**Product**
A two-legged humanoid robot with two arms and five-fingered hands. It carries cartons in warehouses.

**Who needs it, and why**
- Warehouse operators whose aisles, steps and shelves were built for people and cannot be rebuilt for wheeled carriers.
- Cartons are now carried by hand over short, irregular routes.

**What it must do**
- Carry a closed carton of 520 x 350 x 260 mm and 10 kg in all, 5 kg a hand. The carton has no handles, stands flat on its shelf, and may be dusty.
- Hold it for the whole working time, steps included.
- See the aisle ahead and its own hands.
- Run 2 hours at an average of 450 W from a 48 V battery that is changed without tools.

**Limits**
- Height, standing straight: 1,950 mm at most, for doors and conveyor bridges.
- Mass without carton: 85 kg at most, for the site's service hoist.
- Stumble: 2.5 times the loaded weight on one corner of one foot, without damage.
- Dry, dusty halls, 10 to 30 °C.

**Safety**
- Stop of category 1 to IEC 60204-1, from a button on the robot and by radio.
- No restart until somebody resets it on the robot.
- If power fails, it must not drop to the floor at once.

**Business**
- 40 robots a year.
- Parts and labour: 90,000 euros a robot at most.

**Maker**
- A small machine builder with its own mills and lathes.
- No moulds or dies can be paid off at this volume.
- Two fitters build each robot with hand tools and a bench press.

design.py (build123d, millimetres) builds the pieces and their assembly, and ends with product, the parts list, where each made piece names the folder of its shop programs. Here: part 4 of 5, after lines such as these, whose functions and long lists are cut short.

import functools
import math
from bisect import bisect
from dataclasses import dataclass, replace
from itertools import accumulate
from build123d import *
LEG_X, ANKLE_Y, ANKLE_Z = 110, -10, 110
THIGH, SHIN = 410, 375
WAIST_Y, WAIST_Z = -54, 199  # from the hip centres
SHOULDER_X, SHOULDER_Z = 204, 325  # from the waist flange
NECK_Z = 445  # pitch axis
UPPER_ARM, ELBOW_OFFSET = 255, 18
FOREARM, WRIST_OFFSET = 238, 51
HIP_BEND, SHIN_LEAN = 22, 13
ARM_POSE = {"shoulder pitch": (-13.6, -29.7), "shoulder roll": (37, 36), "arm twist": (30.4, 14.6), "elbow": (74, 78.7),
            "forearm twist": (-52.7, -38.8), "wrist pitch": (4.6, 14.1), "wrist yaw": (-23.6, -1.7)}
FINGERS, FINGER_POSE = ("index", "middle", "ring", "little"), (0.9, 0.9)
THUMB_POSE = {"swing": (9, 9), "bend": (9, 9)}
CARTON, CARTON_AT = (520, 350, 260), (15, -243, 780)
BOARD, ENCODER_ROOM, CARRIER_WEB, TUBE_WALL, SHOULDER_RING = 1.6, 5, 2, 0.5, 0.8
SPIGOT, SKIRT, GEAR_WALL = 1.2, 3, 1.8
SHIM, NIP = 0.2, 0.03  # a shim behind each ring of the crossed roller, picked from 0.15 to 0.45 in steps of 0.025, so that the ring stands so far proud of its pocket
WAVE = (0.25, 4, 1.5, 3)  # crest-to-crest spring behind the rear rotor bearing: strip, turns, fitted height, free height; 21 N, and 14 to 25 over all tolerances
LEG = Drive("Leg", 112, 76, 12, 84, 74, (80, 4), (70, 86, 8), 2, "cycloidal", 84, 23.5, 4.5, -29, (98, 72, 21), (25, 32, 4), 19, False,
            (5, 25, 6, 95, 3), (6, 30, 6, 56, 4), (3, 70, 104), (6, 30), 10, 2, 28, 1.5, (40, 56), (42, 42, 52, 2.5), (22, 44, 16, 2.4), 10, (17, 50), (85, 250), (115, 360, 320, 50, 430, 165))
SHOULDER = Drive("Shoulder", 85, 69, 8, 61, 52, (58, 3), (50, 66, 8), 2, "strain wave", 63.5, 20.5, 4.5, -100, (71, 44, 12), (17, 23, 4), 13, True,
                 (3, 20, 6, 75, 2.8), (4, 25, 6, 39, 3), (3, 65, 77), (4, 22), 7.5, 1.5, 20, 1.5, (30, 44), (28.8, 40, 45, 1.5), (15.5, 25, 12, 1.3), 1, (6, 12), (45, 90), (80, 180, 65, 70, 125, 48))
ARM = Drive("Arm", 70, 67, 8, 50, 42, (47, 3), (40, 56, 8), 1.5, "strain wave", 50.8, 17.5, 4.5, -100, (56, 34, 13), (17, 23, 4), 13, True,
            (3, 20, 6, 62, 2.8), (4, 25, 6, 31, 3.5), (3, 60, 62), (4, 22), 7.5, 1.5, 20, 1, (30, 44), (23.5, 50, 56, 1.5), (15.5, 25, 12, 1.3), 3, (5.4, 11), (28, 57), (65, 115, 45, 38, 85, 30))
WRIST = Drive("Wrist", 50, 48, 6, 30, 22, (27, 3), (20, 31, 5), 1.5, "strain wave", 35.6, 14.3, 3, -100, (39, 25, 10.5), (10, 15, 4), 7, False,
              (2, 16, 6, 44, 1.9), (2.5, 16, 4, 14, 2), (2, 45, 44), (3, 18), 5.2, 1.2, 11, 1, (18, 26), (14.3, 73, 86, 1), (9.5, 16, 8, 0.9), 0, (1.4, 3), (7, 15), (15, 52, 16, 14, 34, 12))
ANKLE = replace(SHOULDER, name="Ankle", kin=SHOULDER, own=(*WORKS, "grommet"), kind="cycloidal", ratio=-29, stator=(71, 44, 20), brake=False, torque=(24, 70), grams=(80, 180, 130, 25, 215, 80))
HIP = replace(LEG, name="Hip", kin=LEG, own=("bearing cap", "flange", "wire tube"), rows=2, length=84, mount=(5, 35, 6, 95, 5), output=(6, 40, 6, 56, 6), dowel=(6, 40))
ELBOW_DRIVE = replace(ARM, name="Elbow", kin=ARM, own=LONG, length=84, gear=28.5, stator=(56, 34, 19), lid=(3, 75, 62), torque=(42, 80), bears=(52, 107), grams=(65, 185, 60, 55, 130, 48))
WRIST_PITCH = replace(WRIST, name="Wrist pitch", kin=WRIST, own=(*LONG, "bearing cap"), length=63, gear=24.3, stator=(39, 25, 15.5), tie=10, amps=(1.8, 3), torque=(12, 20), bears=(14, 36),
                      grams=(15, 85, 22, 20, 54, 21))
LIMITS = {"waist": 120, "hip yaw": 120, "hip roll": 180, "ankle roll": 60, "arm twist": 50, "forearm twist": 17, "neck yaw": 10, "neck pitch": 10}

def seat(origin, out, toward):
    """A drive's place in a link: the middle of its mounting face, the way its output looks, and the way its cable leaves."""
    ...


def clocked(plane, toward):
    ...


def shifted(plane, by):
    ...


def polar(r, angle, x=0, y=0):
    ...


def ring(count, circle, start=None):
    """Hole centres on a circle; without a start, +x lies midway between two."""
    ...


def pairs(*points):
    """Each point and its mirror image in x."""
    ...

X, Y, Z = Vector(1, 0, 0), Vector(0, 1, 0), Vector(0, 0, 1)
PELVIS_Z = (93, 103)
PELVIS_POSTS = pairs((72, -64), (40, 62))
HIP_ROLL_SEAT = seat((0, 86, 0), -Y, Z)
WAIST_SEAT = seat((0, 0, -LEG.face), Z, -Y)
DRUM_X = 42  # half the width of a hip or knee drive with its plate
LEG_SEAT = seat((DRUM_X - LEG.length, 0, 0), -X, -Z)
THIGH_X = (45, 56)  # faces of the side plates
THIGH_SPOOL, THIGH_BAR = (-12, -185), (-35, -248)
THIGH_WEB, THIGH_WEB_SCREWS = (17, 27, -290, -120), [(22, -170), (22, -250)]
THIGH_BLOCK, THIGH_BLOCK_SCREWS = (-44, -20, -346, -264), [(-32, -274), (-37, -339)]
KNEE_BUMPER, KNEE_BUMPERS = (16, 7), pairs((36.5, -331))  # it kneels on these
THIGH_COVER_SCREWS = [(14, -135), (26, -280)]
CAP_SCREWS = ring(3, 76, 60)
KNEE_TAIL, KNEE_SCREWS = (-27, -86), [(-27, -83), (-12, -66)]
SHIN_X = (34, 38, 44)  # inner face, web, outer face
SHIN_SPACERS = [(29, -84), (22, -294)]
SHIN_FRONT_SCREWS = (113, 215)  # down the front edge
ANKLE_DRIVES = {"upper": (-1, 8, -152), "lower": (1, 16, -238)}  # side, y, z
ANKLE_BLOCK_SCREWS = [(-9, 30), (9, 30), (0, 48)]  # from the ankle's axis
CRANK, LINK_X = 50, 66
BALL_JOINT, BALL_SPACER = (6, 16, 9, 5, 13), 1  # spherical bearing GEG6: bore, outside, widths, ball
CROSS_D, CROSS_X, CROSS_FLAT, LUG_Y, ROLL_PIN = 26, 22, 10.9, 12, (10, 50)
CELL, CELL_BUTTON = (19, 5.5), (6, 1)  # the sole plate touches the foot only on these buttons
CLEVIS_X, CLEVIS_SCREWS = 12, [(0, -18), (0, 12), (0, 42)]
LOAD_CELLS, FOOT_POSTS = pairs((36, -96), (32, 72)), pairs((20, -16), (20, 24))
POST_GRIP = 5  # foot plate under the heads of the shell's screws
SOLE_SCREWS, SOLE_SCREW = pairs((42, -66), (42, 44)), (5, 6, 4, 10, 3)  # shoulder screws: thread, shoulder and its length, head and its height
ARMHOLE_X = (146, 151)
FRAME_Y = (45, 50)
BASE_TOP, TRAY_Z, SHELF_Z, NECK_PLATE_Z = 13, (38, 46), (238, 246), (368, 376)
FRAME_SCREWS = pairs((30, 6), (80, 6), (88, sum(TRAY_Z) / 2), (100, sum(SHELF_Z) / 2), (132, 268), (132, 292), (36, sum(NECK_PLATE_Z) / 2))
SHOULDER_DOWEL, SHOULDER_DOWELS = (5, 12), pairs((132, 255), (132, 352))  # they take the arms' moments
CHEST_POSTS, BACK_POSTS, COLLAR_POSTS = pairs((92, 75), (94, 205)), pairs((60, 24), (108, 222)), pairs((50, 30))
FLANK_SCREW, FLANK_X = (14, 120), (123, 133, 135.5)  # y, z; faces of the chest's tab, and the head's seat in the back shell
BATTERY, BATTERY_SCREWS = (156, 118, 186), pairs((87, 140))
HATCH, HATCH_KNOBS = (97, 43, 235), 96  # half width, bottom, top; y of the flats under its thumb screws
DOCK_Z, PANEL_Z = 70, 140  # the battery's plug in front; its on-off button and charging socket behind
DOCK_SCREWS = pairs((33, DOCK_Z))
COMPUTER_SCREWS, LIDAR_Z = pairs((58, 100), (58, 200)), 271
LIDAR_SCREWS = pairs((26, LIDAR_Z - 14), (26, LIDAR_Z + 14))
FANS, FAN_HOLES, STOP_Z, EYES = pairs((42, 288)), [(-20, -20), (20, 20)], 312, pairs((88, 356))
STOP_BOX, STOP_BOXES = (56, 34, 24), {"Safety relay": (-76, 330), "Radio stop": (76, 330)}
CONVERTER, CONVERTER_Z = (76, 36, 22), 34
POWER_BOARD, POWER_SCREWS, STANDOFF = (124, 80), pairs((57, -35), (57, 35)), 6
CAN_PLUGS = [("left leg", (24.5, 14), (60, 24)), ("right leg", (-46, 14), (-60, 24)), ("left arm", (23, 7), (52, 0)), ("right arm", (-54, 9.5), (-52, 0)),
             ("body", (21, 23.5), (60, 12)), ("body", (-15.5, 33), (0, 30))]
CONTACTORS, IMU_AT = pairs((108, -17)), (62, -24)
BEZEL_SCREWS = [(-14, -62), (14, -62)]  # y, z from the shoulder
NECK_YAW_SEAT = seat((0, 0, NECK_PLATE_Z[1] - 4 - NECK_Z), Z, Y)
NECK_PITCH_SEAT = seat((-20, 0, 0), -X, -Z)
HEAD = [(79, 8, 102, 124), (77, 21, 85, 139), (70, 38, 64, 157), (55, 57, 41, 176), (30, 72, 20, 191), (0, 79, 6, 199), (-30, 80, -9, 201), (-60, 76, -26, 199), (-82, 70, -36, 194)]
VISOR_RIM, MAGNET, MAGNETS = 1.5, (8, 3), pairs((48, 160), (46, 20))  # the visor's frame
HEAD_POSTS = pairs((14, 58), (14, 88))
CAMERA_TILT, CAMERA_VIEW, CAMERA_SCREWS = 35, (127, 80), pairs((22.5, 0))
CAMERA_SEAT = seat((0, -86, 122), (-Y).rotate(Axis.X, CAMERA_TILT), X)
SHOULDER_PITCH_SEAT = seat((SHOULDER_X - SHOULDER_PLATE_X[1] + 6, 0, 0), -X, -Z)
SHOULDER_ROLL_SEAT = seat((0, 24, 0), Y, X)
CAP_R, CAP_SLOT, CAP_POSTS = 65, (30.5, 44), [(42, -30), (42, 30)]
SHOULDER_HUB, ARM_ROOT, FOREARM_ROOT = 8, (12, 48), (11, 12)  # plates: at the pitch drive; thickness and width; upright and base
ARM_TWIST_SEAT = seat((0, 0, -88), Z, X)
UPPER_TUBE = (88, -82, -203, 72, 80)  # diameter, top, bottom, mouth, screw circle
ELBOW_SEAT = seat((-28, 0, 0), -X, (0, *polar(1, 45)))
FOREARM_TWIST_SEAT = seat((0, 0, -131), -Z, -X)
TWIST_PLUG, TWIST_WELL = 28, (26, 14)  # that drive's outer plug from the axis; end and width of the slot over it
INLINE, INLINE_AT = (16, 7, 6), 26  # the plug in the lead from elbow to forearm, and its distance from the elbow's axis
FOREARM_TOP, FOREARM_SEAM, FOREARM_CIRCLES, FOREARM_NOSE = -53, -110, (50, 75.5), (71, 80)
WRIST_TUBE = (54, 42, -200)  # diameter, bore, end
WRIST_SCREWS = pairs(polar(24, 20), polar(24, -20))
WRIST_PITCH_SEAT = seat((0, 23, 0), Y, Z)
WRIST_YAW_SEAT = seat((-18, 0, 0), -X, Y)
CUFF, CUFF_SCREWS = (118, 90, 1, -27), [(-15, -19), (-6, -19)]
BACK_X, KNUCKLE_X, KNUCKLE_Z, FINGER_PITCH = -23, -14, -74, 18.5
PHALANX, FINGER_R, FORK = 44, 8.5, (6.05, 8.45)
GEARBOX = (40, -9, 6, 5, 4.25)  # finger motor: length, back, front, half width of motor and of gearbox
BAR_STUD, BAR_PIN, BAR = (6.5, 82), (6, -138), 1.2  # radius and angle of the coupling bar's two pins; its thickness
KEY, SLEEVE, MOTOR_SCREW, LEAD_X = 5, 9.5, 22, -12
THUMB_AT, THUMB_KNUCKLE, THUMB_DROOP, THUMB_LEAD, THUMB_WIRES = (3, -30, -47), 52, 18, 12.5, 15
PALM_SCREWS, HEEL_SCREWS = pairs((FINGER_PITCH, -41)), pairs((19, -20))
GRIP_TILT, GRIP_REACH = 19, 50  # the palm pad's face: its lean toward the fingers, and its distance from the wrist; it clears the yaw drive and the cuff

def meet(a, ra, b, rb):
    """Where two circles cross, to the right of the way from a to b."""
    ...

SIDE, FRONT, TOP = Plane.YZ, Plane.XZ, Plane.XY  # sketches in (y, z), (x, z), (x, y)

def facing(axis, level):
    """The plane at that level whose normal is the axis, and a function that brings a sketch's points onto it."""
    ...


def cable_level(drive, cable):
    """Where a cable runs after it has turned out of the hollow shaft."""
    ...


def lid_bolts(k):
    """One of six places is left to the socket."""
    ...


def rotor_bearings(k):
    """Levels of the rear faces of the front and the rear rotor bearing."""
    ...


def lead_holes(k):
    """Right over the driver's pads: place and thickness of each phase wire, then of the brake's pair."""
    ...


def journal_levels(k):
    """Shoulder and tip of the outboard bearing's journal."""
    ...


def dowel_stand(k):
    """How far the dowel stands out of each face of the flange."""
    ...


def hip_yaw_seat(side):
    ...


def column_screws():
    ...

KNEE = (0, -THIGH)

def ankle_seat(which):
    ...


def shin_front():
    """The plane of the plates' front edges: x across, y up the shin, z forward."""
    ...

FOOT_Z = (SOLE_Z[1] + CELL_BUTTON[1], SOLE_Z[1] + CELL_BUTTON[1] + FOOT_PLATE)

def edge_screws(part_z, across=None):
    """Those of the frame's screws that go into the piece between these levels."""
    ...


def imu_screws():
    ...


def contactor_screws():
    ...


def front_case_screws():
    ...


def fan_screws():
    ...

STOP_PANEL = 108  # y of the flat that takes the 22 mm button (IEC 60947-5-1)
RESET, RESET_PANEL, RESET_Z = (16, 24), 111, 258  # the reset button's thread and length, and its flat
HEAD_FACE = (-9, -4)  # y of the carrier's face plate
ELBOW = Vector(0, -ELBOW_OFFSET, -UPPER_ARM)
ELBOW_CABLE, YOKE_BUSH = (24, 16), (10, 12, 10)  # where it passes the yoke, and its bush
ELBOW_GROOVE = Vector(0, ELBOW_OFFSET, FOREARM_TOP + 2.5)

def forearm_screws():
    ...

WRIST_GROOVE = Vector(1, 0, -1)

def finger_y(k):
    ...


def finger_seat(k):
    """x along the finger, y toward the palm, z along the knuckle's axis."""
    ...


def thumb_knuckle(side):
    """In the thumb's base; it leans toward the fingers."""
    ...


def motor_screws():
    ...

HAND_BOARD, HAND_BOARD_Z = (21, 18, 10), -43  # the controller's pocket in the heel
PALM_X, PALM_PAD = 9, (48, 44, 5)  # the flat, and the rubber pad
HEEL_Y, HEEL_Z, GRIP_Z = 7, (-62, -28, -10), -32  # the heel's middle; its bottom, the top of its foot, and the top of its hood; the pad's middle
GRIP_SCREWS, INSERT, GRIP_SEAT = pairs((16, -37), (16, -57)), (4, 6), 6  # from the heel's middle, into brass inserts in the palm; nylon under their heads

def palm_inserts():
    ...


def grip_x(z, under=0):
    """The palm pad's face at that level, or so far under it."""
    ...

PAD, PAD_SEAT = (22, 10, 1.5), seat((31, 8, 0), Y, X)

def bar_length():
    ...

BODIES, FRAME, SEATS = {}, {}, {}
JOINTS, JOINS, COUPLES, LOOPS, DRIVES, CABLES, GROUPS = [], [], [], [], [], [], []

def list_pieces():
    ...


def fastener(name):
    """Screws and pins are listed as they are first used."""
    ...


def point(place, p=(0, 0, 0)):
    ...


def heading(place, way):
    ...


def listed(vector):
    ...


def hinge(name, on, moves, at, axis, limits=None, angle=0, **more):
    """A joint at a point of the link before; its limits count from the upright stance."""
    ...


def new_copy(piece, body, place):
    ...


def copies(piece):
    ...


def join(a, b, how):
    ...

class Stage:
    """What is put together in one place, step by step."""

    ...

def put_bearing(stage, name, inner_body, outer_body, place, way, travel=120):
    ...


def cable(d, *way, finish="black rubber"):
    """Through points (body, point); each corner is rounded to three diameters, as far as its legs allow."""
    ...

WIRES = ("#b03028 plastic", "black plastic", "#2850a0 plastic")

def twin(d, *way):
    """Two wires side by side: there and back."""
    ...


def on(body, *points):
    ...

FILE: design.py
class Joint:
    """One drive, built on the bench. It turns the joint of that name; flipped, its housing is on the link that moves."""

    def __init__(self, name, k, plane, groove=None, flipped=False, journal=False, speed=300, drives=None, eye="eye plug"):
        joint = next(j for j in JOINTS if j["name"] == name)
        fixed, turning = (SEATS[name], joint["on"]), (FRAME[joint["moves"]], joint["moves"])
        (case, self.case), (out, self.out) = (turning, fixed) if flipped else (fixed, turning)
        self.k, self.at, self.hub = k, case * plane.location, out * clocked(plane, groove or plane.x_dir).location
        rotor = f"{name} rotor"
        BODIES[rotor] = []
        JOINTS.append({"name": rotor, "type": "hinge", "on": self.case, "moves": rotor, "at": listed(self.at.position), "axis": joint["axis"]})
        at, hub, stage, (front, rear) = self.at, self.hub, Stage(f"{name} drive"), rotor_bearings(k)
        self.stage = stage

        def part(kind, body, level="front"):
            """A piece that it shares moves along the axis with the reducer, or with the plug."""
            return new_copy(k.piece(kind), body, (hub if body == self.out else at) * Pos(0, 0, getattr(k, level) - getattr(k.owner(kind), level)))

        def behind(*what, into=stage):
            return into.step([part(*what)], at, -Z, 120)[0]

        cap = stage.put(k.piece("bearing cap"), self.case, at)
        rollers = [put_bearing(stage, k.piece("output bearing"), self.out, self.case, at * Pos(0, 0, -k.lip - (row + 1) * k.roller[2]), -Z) for row in range(k.rows)]
        seal = stage.put(k.piece("seal"), self.case, at)
        flange = stage.put(k.piece("flange"), self.out, hub)
        for shim, body in (("outer shim", self.case), ("inner shim", self.out)):
            stage.put(k.piece(shim), body, at * Pos(0, 0, k.shim - NIP / 2), -Z)
        # The reducer comes greased, with both its seals; its faces to cap and flange take flange sealant
        gear = [part("reducer ring", self.case), part("reducer output", self.out), part("reducer input", rotor)]
        lips = [new_copy(k.piece("input seal"), self.case, at * Pos(0, 0, k.rear + GEAR_WALL)), new_copy(k.piece("tube seal"), rotor, at * Pos(0, 0, k.nose - k.tube_seal[2]))]
        stage.step(gear + lips, at, -Z, 120)
        if k.tie:
            stage.screw(f"Screw M{k.lid[0]}x{k.tie}", self.case, at, Z, -k.lid[0] - 0.2, lid_bolts(k))
        dowel = stage.put(fastener("Dowel %gx%g" % k.dowel), self.out, hub * Pos(-k.output[3] / 2, 0, k.joint - dowel_stand(k.owner("reducer output"))))
        wire_tube = behind("wire tube", self.out)
        mouth = stage.put(k.piece("mouth bush"), self.out, hub * Pos(0, 0, k.face))
        housing, stator = behind("housing", self.case), behind("stator", self.case)
        # The rotor is built aside: each bearing is pressed on by its inner ring, with the shaft's other end on the anvil
        spindle = Stage(f"{name} rotor shaft")
        shaft = behind("shaft", rotor, into=spindle)
        first = put_bearing(spindle, k.piece("rotor bearing"), rotor, self.case, at * Pos(0, 0, front), Z)
        magnets = behind("rotor", rotor, into=spindle)
        brake = spindle.put_unit([("Brake body", self.case), ("Brake disc", rotor)], at * Pos(0, 0, k.carrier), -Z) if k.brake else None
        second = put_bearing(spindle, k.piece("rotor bearing"), rotor, self.case, at * Pos(0, 0, rear), -Z)
        # It slides in through the stator, guided against the magnets' pull; its nose and its front bearing are slip fits in the reducer, and are bonded there
        stage.fit(spindle, at, -Z)
        stage.put(k.piece("wave spring"), self.case, at * Pos(0, 0, rear - WAVE[2]), -Z)
        carrier = behind("carrier", self.case, "plug")
        bushes = stage.step([new_copy(f"Lead bush {wire:g}", self.case, at * Pos(*p, k.carrier)) for p, wire in lead_holes(k)], at, -Z, 30)
        rotor_track, output_track = behind("rotor encoder", rotor, "plug"), behind("output encoder", self.out, "plug")
        stage.put(k.piece("O-ring"), self.case, at * Pos(0, 0, k.deck + 0.4 * k.cord), -Z)
        board = stage.put(k.piece("driver"), self.case, at * Pos(0, 0, k.deck) * Rot(180, 0, 0))
        socket = behind("socket", self.case, "plug")
        # The lead through the hollow shaft is plugged and threaded now, before the cover; its far contacts click into their plug afterwards
        if journal:
            # The outboard bearing is pressed on first, by its inner ring, with the bare cover's floor on the anvil
            lid = Stage(f"{name} cover")
            self.cover = behind("journal cover", self.case, "plug", into=lid)
            self.outboard = put_bearing(lid, "Outboard bearing", self.case, self.out, at * Pos(0, 0, journal_levels(k)[1]), -Z)
            join(self.outboard[0], self.cover, "press")
            stage.fit(lid, at, -Z)
        else:
            self.cover = behind("cover", self.case, "plug")
        stage.screw("Screw M%gx%g" % k.lid[:2], self.case, at, -Z, k.lid[0] + 0.2 - k.length, lid_bolts(k))
        if eye and not journal:
            join(stage.put(k.piece(eye), self.case, at * Pos(0, 0, -k.length), -Z, 20), self.cover, "press")

        pressed = [pair for inner, outer in rollers for pair in ((outer, cap), (inner, flange))]
        pressed += [(seal, cap), (lips[0], gear[0]), (lips[1], gear[2]), (dowel, flange), (wire_tube, flange), (mouth, flange), (first[0], shaft), (second[0], shaft)]
        bonded = [(first[1], gear[0]), (stator, housing), (magnets, shaft), (gear[2], shaft), (rotor_track, shaft), (output_track, wire_tube), *[(bush, carrier) for bush in bushes]]
        bonded += [(brake[0], carrier), (brake[1], shaft)] if brake else []
        JOINS.extend([[*pair, "press"] for pair in pressed] + [[*pair, "glue"] for pair in bonded] + [[socket, board, "solder"]])
        COUPLES.append({"follows": rotor, "drive": name, "ratio": -k.ratio if flipped else k.ratio, "between": [gear[2], gear[1]], "unit": True})
        drive = {"joint": name, "by": [stator, magnets], "rated": k.torque[0], "peak": k.torque[1], "speed": speed, "brake": k.brake} | (drives or {})
        limit = LIMITS.get(drive["joint"].removeprefix("right ").removeprefix("left "), math.inf)
        DRIVES.append(drive | {key: min(drive[key], limit) for key in ("rated", "peak")})
        for (spot, wire), finish in zip(lead_holes(k), WIRES):
            cable(wire, *self.near((*spot, k.coil - k.stator[2]), (*spot, k.deck)), finish=finish)
        if k.brake:
            spot = lead_holes(k)[-1][0]
            twin(1, *self.near((*spot, k.carrier + 2), (*spot, k.deck)))

    def near(self, *points):
        return [(self.case, point(self.at, p)) for p in points]

    def mount(self, stage, way=-Z, travel=120):
        """Into the plate of its link."""
        size, length, count, circle, under = self.k.mount
        stage.fit(self.stage, self.at, way, travel)
        stage.screw(f"Screw M{size:g}x{length}", self.case, self.at, Z, under, ring(count, circle))

    def bolt(self, stage):
        """The next link onto its output."""
        size, length, count, circle, under = self.k.output
        stage.screw(f"Screw M{size:g}x{length}", self.out, self.hub, Z, self.k.face + under, ring(count, circle))

    def notch(self, r, aside=0, level=None):
        """From outside to the outer plug, in the cover's notch."""
        z = level or self.k.way
        return self.near((r, aside, z), (math.sqrt(self.k.d ** 2 / 4 - aside ** 2), aside, z))

    def hollow(self, d, level=None):
        """From the inner plug through the hollow shaft to the output's side."""
        return [*self.near((self.k.socket[0], 0, self.k.way), (0, 0, self.k.way)), (self.out, point(self.hub, (0, 0, level or cable_level(self.k, d))))]


# ---------------------------------------------------------------- legs

SIDES = {-1: "right", 1: "left"}


def build_foot(side, foot, cross):
    stage, at = Stage(foot), FRAME[foot]
    plate = stage.put("Foot plate", foot, at)
    for cell in stage.put_each("Load cell", foot, at, -Z, FOOT_Z[0] + CELL[1], LOAD_CELLS):
        join(cell, plate, "glue")
    join(stage.put("Foot amplifier", foot, at * Pos(-32, 4, FOOT_Z[1])), plate, "glue")
    stage.put("Foot shell", foot, at)
    stage.screw("Tapping screw 2.9x13", foot, at, -Z, FOOT_Z[1] - POST_GRIP, FOOT_POSTS)
    pivot = Stage(f"{foot} clevis")
    clevis = pivot.put("Foot clevis", foot, at)
    for way in (Y, -Y):
        join(pivot.put("Roll bush", foot, at * facing(way, (LUG_Y - 1) * way.Y)[0].location, [(0, 0, -13), (0, -60 * way.Y, -13)]), clevis, "press")
    centre = pivot.put("Ankle cross", cross, FRAME[cross])
    join(pivot.put(fastener("Dowel %gx%g" % ROLL_PIN), cross, FRAME[cross] * facing(-Y, ROLL_PIN[1] / 2)[0].location), centre, "press")
    pivot.screw("Set screw M4x8", cross, FRAME[cross], Z, CROSS_D / 2, [(0, 0)])
    join(pivot.put("Heel axle", foot, at * Pos(0, CRANK, 0) * SIDE.location, -Z), clevis, "press")
    stage.fit(pivot, at)
    stage.screw("Screw M6x20", foot, at, -Z, FOOT_Z[0] + 4, CLEVIS_SCREWS)
    tread = stage.put("Sole plate", foot, at, -Z)
    stage.put_each("Sole screw", foot, at, -Z, FOOT_Z[0], SOLE_SCREWS)
    join(stage.put("Sole", foot, at * Pos(0, 0, -ANKLE_Z), -Z), tread, "glue")
    z = FOOT_Z[1] + 2.5
    for x, y in LOAD_CELLS:
        corners = {(-1, -1): [], (-1, 1): [], (1, -1): [(x - 8, y + 26, z), (-32, -34, z)], (1, 1): [(x - 12, 62, z), (-30, 62, z)]}[x // abs(x), y // abs(y)]
        cable(1.5, *on(foot, (x, y, FOOT_Z[0] + CELL[1]), (x, y, z), *corners, (-32 + 3 * (x < 0) - 3 * (x > 0), 4 + math.copysign(11, y), z)))
    return stage, centre


def build_shin(side, name, shin):
    """The shin with its three drives, the ankle and the foot."""
    cross, foot, at = f"{name} ankle cross", f"{name} foot", FRAME[shin]
    # Each axis has its whole range; with the toes over 35 degrees up the cranks near their dead centre, and the controller takes back some roll
    hinge(f"{name} ankle pitch", shin, cross, (0, 0, -SHIN), -X, (-30, 45), SHIN_LEAN)
    hinge(f"{name} ankle roll", cross, foot, (0, 0, 0), Y * -side, (-20, 20))
    knee = Joint(f"{name} knee", LEG, LEG_SEAT, Z, flipped=True, journal=True, speed=450)
    stage, other, ankles, needles = Stage(shin), Stage(f"{shin} side"), {}, []
    for which, half, plate, works, also, speed in (("upper", stage, "Shin knee plate", "pitch", "roll", 350), ("lower", other, "Shin side plate", "roll", "pitch", 300)):
        s, y, z = ANKLE_DRIVES[which]
        crank = f"{name} {which} crank"
        hinge(crank, shin, crank, (0, y, z), -X, None, SHIN_LEAN)
        ankles[which] = Joint(crank, ANKLE, shifted(ankle_seat(which), (0, -y, -z)), Y, eye="eye plug" if which == "upper" else "grommet",
                              drives={"joint": f"{name} ankle {works}", "with": f"{name} ankle {also}", "rated": 2 * ANKLE.torque[0], "peak": 2 * ANKLE.torque[1], "speed": speed})
        half.put(plate, shin, at)
        ankles[which].mount(half)
        end = at * Pos(0, 0, -SHIN) * Rot(0, 0, 90 - 90 * s)
        block = half.put("Ankle block", shin, end, -X)
        needles.append(put_bearing(half, "Needle bearing", cross, shin, end * SIDE.offset(CROSS_X).location, -Z))
        join(needles[-1][1], block, "press")
        half.screw("Screw M5x16", shin, at * Pos(0, 0, -SHIN), X * s, s * (SHIN_X[2] - 5.2), ANKLE_BLOCK_SCREWS)
    knee.mount(stage)
    stage.put_each("Shin spacer", shin, at, X, 0, SHIN_SPACERS, 120)
    stage.screw("Screw M5x16", shin, at, -X, 5.2 - SHIN_X[2], SHIN_SPACERS)
    lower, centre = build_foot(side, foot, cross)
    stage.fit(lower, at, X, 200)
    JOINS.extend([inner, centre, "glue"] for inner, _ in needles)
    stage.fit(other, at, X, 200)  # its eye slides onto the knee drive; the ankle block's screws are tightened after that
    stage.screw("Screw M5x16", shin, at, X, SHIN_X[2] - 5.2, SHIN_SPACERS)
    cover = stage.put("Knee cover", shin, at, -X, 200)
    stage.put("Knee ring", shin, at, X)
    for s in (-1, 1):
        stage.screw("Button screw M3x8", shin, at, X * s, s * (DRUM_X + 2), KNEE_SCREWS)
    front = at * shin_front().location
    stage.put("Shin front plate", shin, front)
    stage.screw("Button screw M4x12", shin, front, Z, 5, pairs(*[(39, -v) for v in SHIN_FRONT_SCREWS]))
    for which, drive in ankles.items():
        s, crank, link = ANKLE_DRIVES[which][0], drive.out, f"{name} {which} link"
        stage.put(f"{which.title()} crank", crank, drive.hub)
        drive.bolt(stage)
        eye, heel = point(FRAME[crank], (s * LINK_X, CRANK, 0)), point(FRAME[foot], (s * LINK_X, CRANK, 0))
        FRAME[link], BODIES[link] = Location(eye) * Rot(SHIN_LEAN, 0, 0), []
        JOINTS.append({"name": link, "type": "ball", "on": crank, "moves": link, "at": listed(eye), "axis": listed(X), "range": {"tilt": [-20, 20], "lean": [-20, 20], "turn": [-75, 75]}})
        LOOPS.append({"between": [link, foot], "at": listed(heel), "type": "ball"})
        rod = Stage(link)
        bar = rod.put(f"{which.title()} link", link, FRAME[link])
        for body, centre in ((crank, eye), (foot, heel)):
            join(rod.put_unit([("Joint ball", body), ("Joint race", link)], Location(centre) * SIDE.location, Z * s)[1], bar, "glue")
        stage.fit(rod, at, X * s)
        for body, centre, screw in ((crank, eye, "Screw M6x25"), (foot, heel, "Screw M6x20")):
            stage.put_each("Ball spacer", body, Location(centre), X * s, s * BALL_JOINT[2] / 2, [(0, 0)])
            stage.screw(screw, body, Location(centre), X * s, s * (BALL_JOINT[2] / 2 + BALL_SPACER), [(0, 0)])

    upper, lower = ankles.values()
    cable(4, *knee.notch(66, 3)[::-1], *upper.notch(52))
    cable(4, *knee.notch(66, -3)[::-1], *on(shin, (35.5, 6, -110), (35.5, 8, -152), (35.5, 45, -188)), *lower.notch(58))
    cable(3, *lower.near((ANKLE.socket[0], 0, ANKLE.way), (7, 0, ANKLE.way), (-5, 0, -74)), *on(shin, (-36, 6.5, -283), (-17, 4, -314), (-17, 30, -344)),
          *on(foot, (-17, 30, 0), (-17, 40, -28), (-17, 40, -52), (-29, 36, -60), (-32, 8, -70), (-32, 8, FOOT_Z[1] + 6)))
    return stage, knee


def build_leg(robot, side, yaw):
    name = SIDES[side]
    hip, fork, thigh, shin = yaw.out, f"{name} hip fork", f"{name} thigh", f"{name} shin"
    hinge(f"{name} hip roll", hip, fork, (0, 0, 0), Y * -side, (-20, 35))
    hinge(f"{name} hip pitch", fork, thigh, (0, 0, 0), -X, (-30, 110), HIP_BEND)
    hinge(f"{name} knee", thigh, shin, (0, *KNEE), X, (0, 125), HIP_BEND + SHIN_LEAN)
    roll = Joint(f"{name} hip roll", HIP, HIP_ROLL_SEAT, -Z)
    pitch = Joint(f"{name} hip pitch", LEG, LEG_SEAT, journal=True, speed=400)
    robot.put("Hip yaw bracket", hip, FRAME[hip], -Z)
    yaw.bolt(robot)
    roll.mount(robot)
    robot.put("Hip roll bracket", fork, FRAME[fork], -Y, 200)
    roll.bolt(robot)
    back = -LEG.face - dowel_stand(LEG) - 2
    pitch.mount(robot, [(0, 0, back), (0, 160 * LEG_SEAT.y_dir.dot(-Y), back)])

    at, frame = FRAME[thigh], Stage(f"{thigh} frame")
    plate = frame.put("Thigh bearing plate", thigh, at)
    frame.put_each("Thigh spool", thigh, at, -X, 0, [THIGH_SPOOL], 120)
    frame.put_each("Thigh bar", thigh, at, -X, 0, [THIGH_BAR], 120)
    frame.put("Thigh block", thigh, at, -X)
    frame.put_each("Knee bumper", thigh, at, -Y, THIGH_BLOCK[0], KNEE_BUMPERS)
    frame.screw("Button screw M4x12", thigh, at, -Y, THIGH_BLOCK[0] - 3, KNEE_BUMPERS)
    frame.put("Thigh web", thigh, at, -X)

    def close(stage, s):
        x = s * THIGH_X[1]
        stage.screw("Screw M6x16", thigh, at, X * s, x - s * 6.2, [THIGH_SPOOL, THIGH_BAR])
        stage.screw("Screw M5x16", thigh, at, X * s, x - s * 5.2, THIGH_BLOCK_SCREWS + THIGH_WEB_SCREWS)
        stage.put(f"Thigh cover {SIDES[s]}", thigh, at, X * s)
        stage.screw("Screw M3x12", thigh, at, X * s, x + s * 4, THIGH_COVER_SCREWS)
        for centre, toward in (((0, 0), -Z), (KNEE, Z)):
            cap = at * seat((x, *centre), X * s, toward).location
            stage.put("Hub cap", thigh, cap)
            stage.screw("Button screw M3x10", thigh, cap, Z, 2.5, CAP_SCREWS)

    close(frame, 1)
    robot.put("Thigh drive plate", thigh, at, -X)
    pitch.bolt(robot)
    lower, knee = build_shin(side, name, shin)
    robot.fit(lower, FRAME[shin], [(12, 0, 0), (12, 0, -400)])
    knee.bolt(robot)
    robot.fit(frame, at, [(12, 0, 0), (12, *polar(-300, HIP_BEND))])  # it comes level from the front, and slides onto both outboard bearings
    JOINS.extend([drive.outboard[1], plate, "glue"] for drive in (pitch, knee))
    close(robot, -1)

    cable(7, *yaw.hollow(7), *roll.notch(point(yaw.hub, (0, 0, cable_level(LEG, 7))).Z - FRAME[hip].position.Z))
    cable(7, *roll.hollow(7), *on(fork, (0, HIP_ROLL_SEAT.origin.Y - cable_level(LEG, 7), -82)), *pitch.notch(82))
    cable(6, *pitch.hollow(6), *knee.hollow(6)[::-1])


# ---------------------------------------------------------------- arms and hands

def sided(plane, side):
    """A seat of the right arm, or its mirror image."""
    return plane if side < 0 else seat(*[flipped(v, side) for v in (plane.origin, plane.z_dir, plane.x_dir)])


def flipped(p, side):
    x, y, z = p
    return Vector(-side * x, y, z)


def half_turn(side, axis):
    return Location((0, 0, 0), tuple(axis), 90 + 90 * side)


def finger_curl(angle):
    """For a bend of the knuckle: the bar's two pins in the inner phalanx, and the bend of the outer one."""
    stud = polar(BAR_STUD[0], BAR_STUD[1] - angle)
    pin = meet(stud, bar_length(), (PHALANX, 0), BAR_PIN[0])
    return stud, pin, math.degrees(math.atan2(pin[1], pin[0] - PHALANX)) - BAR_PIN[1]


def finger_drive(stage, name, parent, moves, place, angle, way=Z):
    """A gear motor on the parent, and the joint that it turns."""
    FRAME[f"{name} seat"] = place
    hinge(name, f"{name} seat", moves, (0, 0, 0), Z, (0, 80), angle)
    JOINTS[-1]["on"] = parent
    unit = stage.step([new_copy("Finger motor", parent, place), new_copy("Finger motor output", moves, FRAME[moves])], place, way, 60)
    DRIVES.append({"joint": name, "by": unit, "rated": 0.4, "peak": 0.8, "speed": 120, "brake": True})
    return unit


def put_pad(stage, body, tip):
    join(stage.put("Finger pad", body, FRAME[body] * PAD_SEAT.location, Z, 20), tip, "glue")


def build_finger(name, hand, place, angle):
    inner, outer, bar, stage = f"{name} inner", f"{name} outer", f"{name} bar", Stage(name)
    motor, output = finger_drive(stage, name, hand, inner, place, angle)
    stud, pin, curl = finger_curl(angle)
    hinge(f"{name} tip", inner, outer, (PHALANX, 0, 0), Z, None, curl)
    FRAME[bar], BODIES[bar] = FRAME[inner] * Pos(*stud, GEARBOX[4] + 0.3) * Rot(0, 0, math.degrees(math.atan2(pin[1] - stud[1], pin[0] - stud[0]))), []
    axis = listed(heading(place, Z))
    JOINTS.append({"name": bar, "type": "hinge", "on": hand, "moves": bar, "at": listed(FRAME[bar].position), "axis": axis})
    LOOPS.append({"between": [bar, outer], "at": listed(point(FRAME[bar], (bar_length(), 0, 0))), "axis": axis})
    stage.put("Coupling bar", bar, FRAME[bar], Z, 20)
    end = Stage(f"{name} tip")
    tip = end.put("Outer phalanx", outer, FRAME[outer])
    join(end.put(fastener("Dowel 2x10"), outer, FRAME[outer] * Pos(*polar(*BAR_PIN), FORK[0] - 10.1), Z, 20), tip, "glue")
    put_pad(end, outer, tip)
    stage.fit(end, place, -Z, 30)
    phalanx = stage.put("Inner phalanx", inner, FRAME[inner], Y.rotate(Axis.Z, curl), 50)
    join(stage.put("Key", inner, FRAME[inner], Z, 30), phalanx, "glue")
    join(stage.put(fastener("Dowel 3x16"), inner, FRAME[inner] * Pos(PHALANX, 0, -8), Z, 30), phalanx, "glue")
    return stage, motor


def build_hand(side, name, hand):
    stage, at, pose = Stage(hand), FRAME[hand], (side + 1) // 2
    back, toward = X * side, X * -side
    palm = stage.put(f"Palm {name}", hand, at)
    for k, finger in enumerate(FINGERS):
        origin = flipped(finger_seat(k).origin, side)
        part, _ = build_finger(f"{name} {finger} finger", hand, at * seat(origin, Y * side, -Z).location, FINGER_POSE[pose])
        stage.fit(part, at, back, 70)
    stage.put("Back plate", hand, at * half_turn(side, Z), -X)
    stage.screw("Screw M2x6", hand, at, back, side * (3 - BACK_X), motor_screws())
    stage.screw("Tapping screw 2.9x13", hand, at, back, side * (3 - BACK_X), PALM_SCREWS)
    for insert in stage.put_each("Insert M3x6", hand, at, toward, -side * PALM_X, palm_inserts()):
        join(insert, palm, "press")

    thumb, base, end = Stage(f"{name} thumb"), f"{name} thumb base", f"{name} thumb tip"
    swing, _ = finger_drive(thumb, f"{name} thumb swing", hand, base, at * seat(flipped(THUMB_AT, side), Z * -side, -Y).location, THUMB_POSE["swing"][pose])
    root = thumb.put(f"Thumb base {name}", base, FRAME[base], X, 40)
    join(thumb.put("Key", base, FRAME[base], Z, 30), root, "glue")
    bend, _ = finger_drive(thumb, f"{name} thumb bend", base, end, FRAME[base] * thumb_knuckle(side).location, THUMB_POSE["bend"][pose], X)
    tip = thumb.put("Thumb tip", end, FRAME[end], X, 40)
    join(thumb.put("Key", end, FRAME[end], Z, 30), tip, "glue")
    put_pad(thumb, end, tip)
    stage.fit(thumb, at, toward, 60)
    JOINS.extend([[swing, palm, "glue"], [bend, root, "glue"]])
    return stage


def grip_seat():
    """Where the palm pad lies on the heel."""
    cos, sin = polar(1, GRIP_TILT)
    return seat((grip_x(GRIP_Z, PALM_PAD[2]), 0, GRIP_Z), (cos, 0, -sin), Y)


def build_arm(robot, side, pitch):
    name, pose = SIDES[side], {joint: angles[(side + 1) // 2] for joint, angles in ARM_POSE.items()}
    ball, root, upper, elbow, fore, wrist, hand = pitch.out, *[f"{name} {link}" for link in ("arm root", "upper arm", "elbow link", "forearm", "wrist link", "hand")]
    for joint, before, after, at, axis, limits in (("shoulder roll", ball, root, (0, 0, 0), Y * -side, (-10, 130)), ("arm twist", root, upper, (0, 0, 0), Z * -side, (-90, 90)),
                                                   ("elbow", upper, elbow, ELBOW, -X, (0, 130)), ("forearm twist", elbow, fore, (0, ELBOW_OFFSET, 0), Z * -side, (-90, 90)),
                                                   ("wrist pitch", fore, wrist, (0, 0, -FOREARM), Y * side, (-45, 45)), ("wrist yaw", wrist, hand, (0, 0, -WRIST_OFFSET), -X, (-45, 45))):
        hinge(f"{name} {joint}", before, after, at, axis, limits, pose[joint])
    spun = lambda v: Vector(v).rotate(Axis.Z, 90 + 90 * side)  # both wrists are built of the same pieces
    turned = lambda plane: seat(*[spun(v) for v in (plane.origin, plane.z_dir, plane.x_dir)])
    roll = Joint(f"{name} shoulder roll", SHOULDER, sided(SHOULDER_ROLL_SEAT, side), -Z, speed=200)
    twist = Joint(f"{name} arm twist", ARM, sided(ARM_TWIST_SEAT, side), Y, flipped=True, speed=240)
    bend = Joint(f"{name} elbow", ELBOW_DRIVE, sided(ELBOW_SEAT, side), ELBOW_GROOVE, speed=240)
    spin = Joint(f"{name} forearm twist", ARM, sided(FOREARM_TWIST_SEAT, side), spun(-X))
    flex = Joint(f"{name} wrist pitch", WRIST_PITCH, turned(WRIST_PITCH_SEAT), spun(WRIST_GROOVE))
    wave = Joint(f"{name} wrist yaw", WRIST, turned(WRIST_YAW_SEAT), -Z)

    lower, axis = Stage(f"{name} forearm"), SEATS[f"{name} forearm twist"]
    lower.put("Forearm housing", elbow, axis * half_turn(side, Z))
    nose = Stage(f"{name} forearm ring")
    nose.put("Forearm ring", elbow, axis)
    spin.mount(nose)
    lower.fit(nose, axis, -Z)
    lower.screw("Screw M2.5x12", elbow, axis, -Z, FOREARM_TWIST_SEAT.origin.Z - 6, ring(6, FOREARM_CIRCLES[1], 0))
    # A short lead goes into the drive's outer plug through the slot in the housing's top, and the root is threaded over it
    lower.put(f"Forearm root {name}", elbow, FRAME[elbow])
    lower.screw("Screw M4x16", elbow, FRAME[elbow], Z, FOREARM_TOP + FOREARM_ROOT[1] - 4.2, forearm_screws())
    stem = lower.put("Wrist tube", fore, FRAME[fore] * half_turn(side, Z), -Z)
    spin.bolt(lower)
    join(lower.put("Forearm sleeve", fore, FRAME[fore], -Z), stem, "glue")
    yoke, link = SEATS[f"{name} wrist pitch"] * half_turn(side, Z), FRAME[wrist] * half_turn(side, Z)
    lower.put("Wrist yoke", fore, yoke, -Z)
    lower.screw("Screw M3x12", fore, yoke, -Z, WRIST_TUBE[2] + FOREARM - 5, WRIST_SCREWS)
    flex.mount(lower)
    gimbal = Stage(wrist)
    gimbal.put("Wrist link", wrist, link)
    wave.mount(gimbal)
    lower.fit(gimbal, flex.hub)
    flex.bolt(lower)
    lower.put("Wrist cuff", wrist, link, -Z)
    lower.screw("Screw M2.5x8", wrist, link, Y, WRIST_PITCH_SEAT.origin.Y + WRIST.face + 8, CUFF_SCREWS, 40)
    lower.fit(build_hand(side, name, hand), wave.hub, Z, 150)
    wave.bolt(lower)
    heel = FRAME[hand] * half_turn(side, Z)
    lower.put("Heel cap", hand, heel, -X)
    lower.screw("Screw M2.5x6", hand, heel, -X, BACK_X - 6, HEEL_SCREWS)
    grip, block = FRAME[hand] * Pos(0, HEEL_Y, 0) * half_turn(side, Z), Stage(f"{name} palm heel")
    wedge = block.put("Palm heel", hand, grip)
    join(block.put("Palm pad", hand, grip * grip_seat().location, Z, 20), wedge, "glue")
    block.put("Hand controller", hand, grip * seat((PALM_X, 0, HAND_BOARD_Z), X, Y).location, -Z, 30)
    lower.fit(block, grip, X, 60)
    lower.screw("Screw M3x12", hand, grip, X, PALM_X + GRIP_SEAT, GRIP_SCREWS, 50)

    arm = Stage(f"{name} arm")
    arm.put("Upper arm tube", upper, FRAME[upper])
    twist.mount(arm, -Z, 200)
    top = arm.put("Arm root", root, FRAME[root])
    twist.bolt(arm)
    join(arm.put("Arm collar", root, FRAME[root], -Y), top, "glue")
    lug = arm.put(f"Elbow yoke {name}", upper, FRAME[upper], -Z)
    join(arm.put("Yoke bush", upper, FRAME[upper] * Pos(flipped((*ELBOW_CABLE, UPPER_TUBE[2] - 8), side)), -Z, 30), lug, "glue")
    arm.screw("Screw M3x12", upper, FRAME[upper], -Z, UPPER_TUBE[2] - 4.8, ring(6, UPPER_TUBE[4], 0))
    bend.mount(arm)
    arm.fit(lower, bend.hub, Z, 200)
    bend.bolt(arm)
    cap = bend.hub * Pos(0, 0, ARM.face - 1 + FOREARM_ROOT[0])
    arm.put("In-line plug", elbow, cap * Pos(INLINE_AT, 0, -INLINE[2]), Z, 30)  # joins that short lead to the elbow's
    arm.put("Elbow cap", elbow, cap)
    arm.screw("Screw M2.5x10", elbow, cap, Z, 4, ring(3, 54))

    shoulder = FRAME[ball] * half_turn(side, Y)
    robot.put("Shoulder bracket", ball, shoulder, -X)
    pitch.bolt(robot)
    roll.mount(robot)
    robot.fit(arm, roll.hub, Z, 500)
    roll.bolt(robot)
    robot.put(f"Shoulder cap {name}", ball, FRAME[ball], -Y, 120)
    robot.put("Shoulder lid", ball, shoulder, Y)
    robot.screw("Tapping screw 2.9x19", ball, shoulder, Y, SHOULDER_ROLL_SEAT.origin.Y + 8, CAP_POSTS)

    way = lambda body, *points: on(body, *[flipped(p, side) for p in points])
    turn_out = SHOULDER_PITCH_SEAT.origin.X - cable_level(SHOULDER, 5)
    cable(5, *pitch.hollow(5), *roll.notch(turn_out))
    cable(5, *roll.hollow(5), *way(root, (0, SHOULDER_ROLL_SEAT.origin.Y + cable_level(SHOULDER, 5), ARM_TWIST_SEAT.origin.Z + cable_level(ARM, 5))), *twist.hollow(5)[::-1])
    reach = (ELBOW_CABLE[1] - ELBOW.Y) / ELBOW_SEAT.x_dir.Y
    down = [(*ELBOW_CABLE, z) for z in (UPPER_TUBE[2] + 6, ELBOW.Z + reach * ELBOW_SEAT.x_dir.Z)]
    cable(4, *twist.near((TWIST_PLUG, 0, -ARM.length), (TWIST_PLUG, 0, -ARM.length - 12)), *way(upper, *down), *bend.notch(reach))
    cable(4, *bend.hollow(4), (elbow, point(bend.hub, (INLINE_AT - INLINE[0] / 2, 0, cable_level(ARM, 4)))))
    cable(4, *[(elbow, point(bend.hub, (INLINE_AT + INLINE[0] / 2 + run, 0, cable_level(ARM, 4)))) for run in (0, 7)], *spin.near((TWIST_PLUG, 0, -ARM.length - 12), (TWIST_PLUG, 0, -ARM.length)))
    z = WRIST_TUBE[2] + FOREARM - 2.5
    cable(3, *spin.hollow(3, 36), (fore, point(yoke, (0, 0, z))), *flex.notch(z))
    y = WRIST_PITCH_SEAT.origin.Y + cable_level(WRIST, 3)
    cable(3, *flex.hollow(3), *[(wrist, point(link, p)) for p in ((15, y, -15), (26, 37, -27))], *wave.notch(37))
    x, well = WRIST_YAW_SEAT.origin.X - cable_level(WRIST, 3), HAND_BOARD_Z + 6
    cable(3, *wave.hollow(3), *way(hand, (x, 0, -28), (-6, 0, well), (PALM_X, 0, well)))
    for k in range(4):
        twin(0.8, *way(hand, (LEAD_X, finger_y(k), KNUCKLE_Z + GEARBOX[0]), (LEAD_X, finger_y(k), -29), (1, 5 + 2 * k, -29), (1, 5 + 2 * k, well), (PALM_X, 5 + 2 * k, well)))
    (x, y, z), tail = THUMB_AT, THUMB_AT[1] + GEARBOX[0]
    twin(0.8, *way(hand, (x, tail, z), (x, THUMB_WIRES, z), (PALM_X, THUMB_WIRES, z)))
    base = f"{name} thumb base"
    twin(0.8, (base, point(FRAME[base] * thumb_knuckle(side).location, (-GEARBOX[0], 0, 0))), *on(base, (THUMB_LEAD, 0, -side * 2), (THUMB_LEAD, 0, -side * 19)),
         *way(hand, (x, y + 4, -28), (x, THUMB_WIRES, -28), (x, THUMB_WIRES, well), (PALM_X, THUMB_WIRES, well)))
    return hand

# ---------------------------------------------------------------- trunk and head

def build_head(robot, yaw):
    # The whole nod is free straight ahead; turned aside, the chin comes down on the shoulder sooner
    hinge("neck pitch", "neck", "head", (0, 0, 0), -X, (-25, 40))
    nod, at = Joint("neck pitch", WRIST, NECK_PITCH_SEAT, Z, speed=180, eye=None), FRAME["head"]
    for drive in (yaw, nod):
        join(drive.stage.put("Cover bush", drive.case, drive.at * Pos(0, 0, -WRIST.length - 1.6), -Z, 20), drive.cover, "glue")
    yoke = robot.put("Neck yoke", "neck", FRAME["neck"])
    yaw.bolt(robot)
    join(robot.put("Neck bush", "neck", yaw.hub * Pos(0, 0, WRIST.face), Z, 20), yoke, "glue")
    nod.mount(robot)
    robot.put("Head carrier", "head", at, -X)
    nod.bolt(robot)
    robot.put("Collar", "trunk", FRAME["trunk"], Z, 300)
    robot.screw("Screw M3x10", "trunk", FRAME["trunk"], Z, NECK_PLATE_Z[1] + 3, COLLAR_POSTS, 60)
    shell = robot.put("Head shell", "head", at, Z, 200)
    eyes, view = Stage("camera"), at * CAMERA_SEAT.location
    eyes.put("Camera bracket", "head", at)
    eyes.put("Camera", "head", view)
    eyes.screw("Screw M3x8", "head", view, -Z, -3, CAMERA_SCREWS)
    robot.fit(eyes, at, -Y, 150)
    robot.screw("Tapping screw 2.9x19", "head", at, -Y, HEAD_FACE[0] - 3, HEAD_POSTS, 120)
    face, level = Stage("face"), HEAD[-1][0] - 1
    frame = face.put("Visor frame", "head", at)
    pulled = face.put_each("Magnet", "head", at, Y, level - MAGNET[1], MAGNETS)
    join(face.put("Visor", "head", at * Pos(0, -VISOR_RIM - 0.1, 0), -Y), frame, "glue")
    for fixed, loose in zip(robot.put_each("Magnet", "head", at, -Y, level + MAGNET[1], MAGNETS), pulled):
        JOINS.extend([[fixed, shell, "glue"], [loose, frame, "glue"], [loose, fixed, "magnet"]])
    robot.fit(face, at, -Y)
    cable(3, *yaw.near((WRIST.socket[0], 0, WRIST.way), (1.2, 0, WRIST.way)), (yaw.out, point(yaw.hub, (1.2, 0, 20))), *nod.notch(34))
    x, lead = NECK_PITCH_SEAT.origin.X - cable_level(WRIST, 3), [CAMERA_SEAT.from_local_coords((-36, 0, z)) for z in (-18, 0)]
    cable(2, *on("trunk", (-38, -70, 206), (-38, -70, 308), (0, -56, 312), (0, -1.5, 312)), *on("neck", (0, -1.5, -46), (34, -10, -34), (36, 0, 0)),
          *on("head", (x, 0, 0), (x, 0, lead[0].Z), *lead))


def build_trunk(robot, waist):
    at, trunk = FRAME["trunk"], "trunk"

    def fix(way, points):
        robot.screw("Screw M4x12", trunk, at, way, FRAME_Y[1] * way.Y, points)

    def pin(way, frame):
        for dowel in robot.put_each(fastener("Dowel %gx%g" % SHOULDER_DOWEL), trunk, at, way, (FRAME_Y[1] - SHOULDER_DOWEL[1]) * way.Y, SHOULDER_DOWELS):
            join(dowel, frame, "press")

    robot.put("Trunk base", trunk, at)
    waist.bolt(robot)
    robot.put("Inertial unit", trunk, at * Pos(*IMU_AT, BASE_TOP))
    robot.screw("Screw M3x10", trunk, at, Z, BASE_TOP + 3, imu_screws())
    front = Stage("front of the frame")
    front_plate = front.put("Frame front", trunk, at)
    front.put("Lidar", trunk, at, -Y)
    front.screw("Screw M3x10", trunk, at, Y, -FRAME_Y[0], LIDAR_SCREWS)
    front.put("Computer", trunk, at, -Y)
    front.screw("Screw M4x8", trunk, at, -Y, -FRAME_Y[1] - 4, COMPUTER_SCREWS)
    front.put("Battery dock", trunk, at, -Y)
    front.screw("Screw M4x8", trunk, at, -Y, -FRAME_Y[1] - 3, DOCK_SCREWS)
    for piece, (x, z) in STOP_BOXES.items():
        front.put(piece, trunk, at * Pos(x, 0, z), -Y)
    front.put("Converter", trunk, at * Pos(0, 0, CONVERTER_Z), -Y)
    front.screw("Screw M3x8", trunk, at, -Y, -FRAME_Y[1] - 3, front_case_screws())
    robot.fit(front, at, -Y, 200)
    fix(-Y, edge_screws((0, BASE_TOP)))
    robot.put("Battery tray", trunk, at, Y, 200)
    fix(-Y, edge_screws(TRAY_Z))
    shelf, level = Stage("shelf"), SHELF_Z[1]
    shelf.put("Board shelf", trunk, at)
    shelf.put_each("Board spacer", trunk, at, Z, level, POWER_SCREWS)
    shelf.put("Power board", trunk, at * Pos(0, 0, level + STANDOFF))
    shelf.screw("Screw M3x14", trunk, at, Z, level + STANDOFF + BOARD, POWER_SCREWS)
    shelf.put_each("Contactor", trunk, at, Z, level, CONTACTORS, 60)
    shelf.screw("Screw M3x10", trunk, at, Z, level + 3, contactor_screws())
    robot.fit(shelf, at, Y, 200)
    fix(-Y, edge_screws(SHELF_Z))
    shoulders = {}
    for side, name in SIDES.items():
        joint = f"{name} shoulder pitch"
        hinge(joint, trunk, f"{name} shoulder", (side * SHOULDER_X, 0, SHOULDER_Z), -X, (-60, 170), ARM_POSE["shoulder pitch"][(side + 1) // 2])
        shoulders[side], stage = Joint(joint, SHOULDER, sided(SHOULDER_PITCH_SEAT, side), -Y, speed=200), Stage(f"{name} shoulder plate")
        stage.put("Shoulder plate", trunk, SEATS[joint] * half_turn(side, Z))
        shoulders[side].mount(stage)
        robot.fit(stage, at, Y, 200)
    pin(-Y, front_plate)
    fix(-Y, edge_screws((SHELF_Z[1], SHOULDER_Z)))
    hinge("neck yaw", trunk, "neck", (0, 0, NECK_Z), Z, (-80, 80))
    neck, stage = Joint("neck yaw", WRIST, NECK_YAW_SEAT, speed=180, eye=None), Stage("neck plate")
    stage.put("Neck plate", trunk, at)
    neck.mount(stage)
    robot.fit(stage, at, Y, 200)
    robot.screw("Button screw M4x12", trunk, at, -Y, -FRAME_Y[1], edge_screws(NECK_PLATE_Z))
    rear = Stage("rear of the frame")
    rear_plate = rear.put("Frame rear", trunk, at)
    for nut in rear.put_each("Clinch nut", trunk, at, -Y, FRAME_Y[0], BATTERY_SCREWS):
        join(nut, rear_plate, "press")
    rear.put_each("Fan", trunk, at, Y, FRAME_Y[1], FANS)
    rear.screw("Screw M4x20", trunk, at, Y, FRAME_Y[1] + 15, fan_screws())
    rear.put_each("Lifting eye", trunk, at, Y, FRAME_Y[1], EYES)
    rear.put_each("Nut M8", trunk, at, -Y, FRAME_Y[0], EYES)
    robot.fit(rear, at, Y, 200)
    pin(Y, rear_plate)
    fix(Y, FRAME_SCREWS)
    build_head(robot, neck)
    chest = robot.put("Chest shell", trunk, at, -Y, 300)
    robot.screw("Tapping screw 2.9x16", trunk, at, Y, -FRAME_Y[0], CHEST_POSTS, 130)
    join(robot.put("Lidar bezel", trunk, at, -Y), chest, "glue")
    back = Stage("back")
    back.put("Back shell", trunk, at)
    for button, y, z in (("Stop button", STOP_PANEL, STOP_Z), ("Reset button", RESET_PANEL, RESET_Z)):
        panel = at * Pos(0, 0, z) * facing(Y, y)[0].location
        back.put(button, trunk, panel)
        back.put(f"{button} nut", trunk, panel, -Z, 60)
    robot.fit(back, at, Y, 300)
    robot.screw("Screw M4x8", trunk, at, Y, FRAME_Y[1] + 3, BACK_POSTS, 80)
    for side in SIDES:
        robot.screw("Tapping screw 2.9x13", trunk, at, X * side, side * FLANK_X[2], [FLANK_SCREW])
    robot.put("Battery", trunk, at, Y, 200)
    robot.put("Battery hatch", trunk, at, Y)
    robot.put_each("Thumb screw", trunk, at, Y, HATCH_KNOBS, BATTERY_SCREWS, 70)
    for side, name in SIDES.items():
        robot.put(f"Armhole bezel {name}", trunk, at, X * side)
        robot.screw("Screw M3x12", trunk, at, X * side, side * (ARMHOLE_X[1] - 9), [(y, z + SHOULDER_Z) for y, z in BEZEL_SCREWS])

    z, edge = level + STANDOFF + BOARD + 6, POWER_BOARD[0] / 2 - 2
    riser = lambda s, x, low, high: [(s * 25, -64, low), (s * x, -64, low), (s * x, -64, high)]
    for way in ([*riser(-1, 76, DOCK_Z - 6, z + 8), (-76, -26, z + 8), (-94, -26, z + 8)], [(-94, -8, z + 14), (-64, -12, z + 19), (64, -12, z + 19), (94, -8, z + 14)],
                [(94, -12, z), (edge, -12, z)], [*riser(1, 76, DOCK_Z - 6, z + 4), (76, -26, z + 4), (52, -26, z)]):
        cable(6, *on(trunk, *way), finish="#d86a1e plastic")
    for s in (-1, 1):
        twin(1.5, *on(trunk, (s * 94, -20, z + 12), (s * 30, -20, z + 12), (s * 30, -20, z)))
        cable(5, *on(trunk, (s * (edge - 9), 0, z)), *shoulders[s].notch(SHOULDER_Z - z))
        twin(1.5, *on(trunk, (s * 42, FRAME_Y[1], 288), (s * 42, 35, 288), (s * 42, 35, z)))
    for _, plug, branch in CAN_PLUGS:
        twin(1, *on(trunk, (*plug, z), (*plug, z + 14), (*branch, z + 14), (*branch, z)))
    cable(4, *on(trunk, *riser(-1, 68, DOCK_Z + 6, z + 2), (-69, -12, z + 2), (-edge, -12, z + 1)))
    cable(3, *on(trunk, (0, 30, z), (0, 30, z + 12), (0, 35, 300)), *neck.notch(35))
    (relay, level), y = STOP_BOXES["Safety relay"], -FRAME_Y[1] - STOP_BOX[2] / 2
    inner = -relay - STOP_BOX[0] / 2
    cable(3, *on(trunk, (8, STOP_PANEL - 32, STOP_Z), (8, 42, STOP_Z), (42, 22, STOP_Z), (42, -24, level - 10), (20, -40, level - 10), (20, y, level - 10), (inner, y, level - 10)))
    cable(3, *on(trunk, (inner, y, level + 10), (-inner, y, level + 10)))
    twin(1.5, *on(trunk, (0, RESET_PANEL - RESET[1], RESET_Z), (0, 62, RESET_Z), (-8, 62, STOP_Z), (-8, 42, STOP_Z), (-42, 22, STOP_Z), (-42, -24, level), (-20, -40, level),
                  (-20, y, level), (-inner, y, level)))
    cable(4, *on(trunk, (-inner, y, level - 10), (-20, y, level - 10), (-20, -32, level - 10), (-20, -20, z + 36), (14, 34, z + 30), (14, 34, z)))
    cable(2, *on(trunk, (-57, y - 9, level - STOP_BOX[1] / 2), (-57, y - 9, 230), (-44, y - 9, 218), (-44, y - 9, 206)))
    end, y = CONVERTER[0] / 2, 5 - FRAME_Y[1] - CONVERTER[2]
    for s, down in ((-1, [(-48, -64, 206)]), (1, [(66, -72, 225), (66, -72, CONVERTER_Z), (end, y, CONVERTER_Z)])):
        cable(4, *on(trunk, (s * 22, -32, z), (s * 22, -32, z + 12), (s * 52, -38, z + 20), (s * 52, -64, z + 8), *down))
    cable(4, *on(trunk, (-end, y, CONVERTER_Z), (-54, -72, CONVERTER_Z), (-44, -72, 94)))
    cable(3, *on(trunk, (0, -66, LIDAR_Z - 22), (0, -66, 206)))
    cable(2, *on(trunk, (*IMU_AT, BASE_TOP + 10), (*IMU_AT, 31), (84, -24, 31), (84, -24, 80), (84, -42.5, 80), (48, -42.5, 80), (48, -62, 80), (48, -62, 94)))
    cable(4, *on(trunk, (edge, 12, z), (84, 12, z), (84, 10, 19), (24, -5.5, 19), (0, -5.5, 19)), *waist.near((5.5, 0, LEG.way), (LEG.socket[0], 0, LEG.way)))
    return shoulders


def build_robot():
    list_pieces()
    hip_y = ANKLE_Y - polar(SHIN, SHIN_LEAN)[1] + polar(THIGH, HIP_BEND)[1]
    hip_z = ANKLE_Z + polar(SHIN, SHIN_LEAN)[0] + polar(THIGH, HIP_BEND)[0]
    FRAME["pelvis"], BODIES["pelvis"] = (at := Pos(0, hip_y, hip_z)), []
    robot, yaws = Stage("robot"), {}
    robot.put("Pelvis plate", "pelvis", at)
    hinge("waist", "pelvis", "trunk", (0, WAIST_Y, WAIST_Z), Z, (-70, 70))
    waist, column = Joint("waist", LEG, WAIST_SEAT, X, speed=180, eye=None), Stage("waist column")
    column.put("Waist column", "pelvis", SEATS["waist"])
    waist.mount(column, -Z, 200)
    robot.fit(column, at)
    robot.screw("Screw M4x16", "pelvis", at, -Z, PELVIS_Z[0] + 4.5, column_screws())
    for side, name in SIDES.items():
        hinge(f"{name} hip yaw", "pelvis", f"{name} hip", (side * LEG_X, 0, 0), Z * side, (-40, 40))
        yaws[side] = Joint(f"{name} hip yaw", LEG, shifted(hip_yaw_seat(side), (-side * LEG_X, 0, 0)), Y)
        yaws[side].mount(robot)
        z, low = SHELF_Z[1] + STANDOFF + BOARD + 6, PELVIS_Z[0] + 5.5
        cable(7, *on("trunk", (side * (POWER_BOARD[0] / 2 - 2), 24, z), (side * 85, 24, z), (side * 85, 24, 28), (side * 3.7, 1.5, 28)),
              *on("pelvis", (side * 3.7, WAIST_Y + 1.5, low), (side * 8, 32, low)), *yaws[side].notch(90))
        robot.put(f"Pelvis cover {name}", "pelvis", at, X * side, 200)
    robot.screw("Tapping screw 2.9x16", "pelvis", at, -Z, PELVIS_Z[0] + 3, PELVIS_POSTS)
    for side in (1, -1):
        build_leg(robot, side, yaws[side])
    shoulders = build_trunk(robot, waist)
    hands = [build_arm(robot, side, shoulders[side]) for side in SIDES]
    place = Pos(*CARTON_AT)
    BODIES["carton"] = []
    JOINTS.append({"name": "carton", "type": "slide", "on": hands[0], "moves": "carton", "at": listed(place.position), "axis": [0, -1, 0], "range": [0, 400], "loose": True})
    robot.put("Carton", "carton", place, -Y, 500)
    return robot.steps, hands


# ---------------------------------------------------------------- the show

CARRY = [((0, 0, 0, 0, 0, 0, 0), (0, 0, 0, 0, 0, 0, 0)),
         ((9.6, -2.8, 0.9, -6.7, -0.3, 1.8, -4.8), (9.2, -1.4, 0.9, -3.9, -1.1, 1.1, -5.9)),
         ((11, 0.7, -3, 5.2, -2.7, -3.7, -14), (9.3, 1.5, -3.9, 8.2, -5.3, -2.5, -16.2)),
         ((14.5, 5.6, -4, 15.3, -6.6, -9.5, -19), (10.2, 4.1, -8.2, 18.2, -8.8, -6.2, -23)),
         ((21.7, 11.8, -0.5, 21.8, -12.4, -14.5, -18.3), (13.4, 5.5, -11.5, 24.2, -10.5, -8.1, -26.4)),
         ((27.8, 15.2, -0.8, 26.8, -14.7, -17.3, -18), (18, 6.2, -14.1, 28.2, -11.5, -9.1, -27.6))]
STRIDE = {"hip yaw": 12, "hip roll": 5, "hip pitch": 32, "knee": 64, "ankle pitch": 24, "ankle roll": -5}
TURN, GLANCE, NOD = 40, 12, 24


def carry(row, seconds, others=None):
    arms = {f"{name} {joint}": angle for name, angles in zip(SIDES.values(), CARRY[row]) for joint, angle in zip(ARM_POSE, angles)}
    return {"move": arms | (others or {}), "seconds": seconds, "steady": True}


def stride(name, share):
    return {f"{name} {joint}": angle * share for joint, angle in STRIDE.items()}


def show():
    lift = [carry(row, 0.3, {"neck pitch": -NOD * min(row / 2, 1)}) for row in (1, 2, 3, 4)]
    steps = [{"move": stride(name, share) | {"neck pitch": 0}, "seconds": 0.55} for name in ("left", "right") for share in (1, 0)]
    offer = [{"move": {"waist": TURN, "neck yaw": 20, "neck pitch": GLANCE}, "seconds": 0.9}, carry(5, 0.35), carry(4, 0.35),
             {"move": {"waist": 0, "neck yaw": 0, "neck pitch": 0}, "seconds": 0.8}]
    return lift + steps + offer + [carry(row, 0.2) for row in (3, 2, 1, 0)]


if __name__ == "__main__":
    steps, hands = build_robot()
    assembly = Compound(children=[
        *copies("Pelvis plate"),  # Pelvis plate
        *copies("Hip yaw bracket"),  # Hip yaw bracket
        *copies("Hip roll bracket"),  # Hip roll bracket
        *copies("Thigh drive plate"),  # Thigh drive plate
        *copies("Thigh bearing plate"),  # Thigh bearing plate
        *copies("Shin knee plate"),  # Shin knee plate
        *copies("Shin side plate"),  # Shin side plate
        *copies("Upper crank"),  # Upper crank
        *copies("Lower crank"),  # Lower crank
        *copies("Upper link"),  # Upper link
        *copies("Lower link"),  # Lower link
        *copies("Foot clevis"),  # Foot clevis
        *copies("Shoulder bracket"),  # Shoulder bracket
        *copies("Arm root"),  # Arm root
        *copies("Elbow yoke right"),  # Elbow yoke right
        *copies("Elbow yoke left"),  # Elbow yoke left
        *copies("Forearm root right"),  # Forearm root right
        *copies("Forearm root left"),  # Forearm root left
        *copies("Forearm ring"),  # Forearm ring
        *copies("Wrist link"),  # Wrist link
        *copies("Neck yoke"),  # Neck yoke
        *copies("Head carrier"),  # Head carrier
        *copies("Leg bearing cap"),  # Leg bearing cap
        *copies("Leg housing"),  # Leg housing
        *copies("Leg flange"),  # Leg flange
        *copies("Hip bearing cap"),  # Hip bearing cap
        *copies("Hip flange"),  # Hip flange
        *copies("Shoulder bearing cap"),  # Shoulder bearing cap
        *copies("Shoulder housing"),  # Shoulder housing
        *copies("Shoulder flange"),  # Shoulder flange
        *copies("Arm bearing cap"),  # Arm bearing cap
        *copies("Arm housing"),  # Arm housing
        *copies("Arm flange"),  # Arm flange
        *copies("Elbow housing"),  # Elbow housing
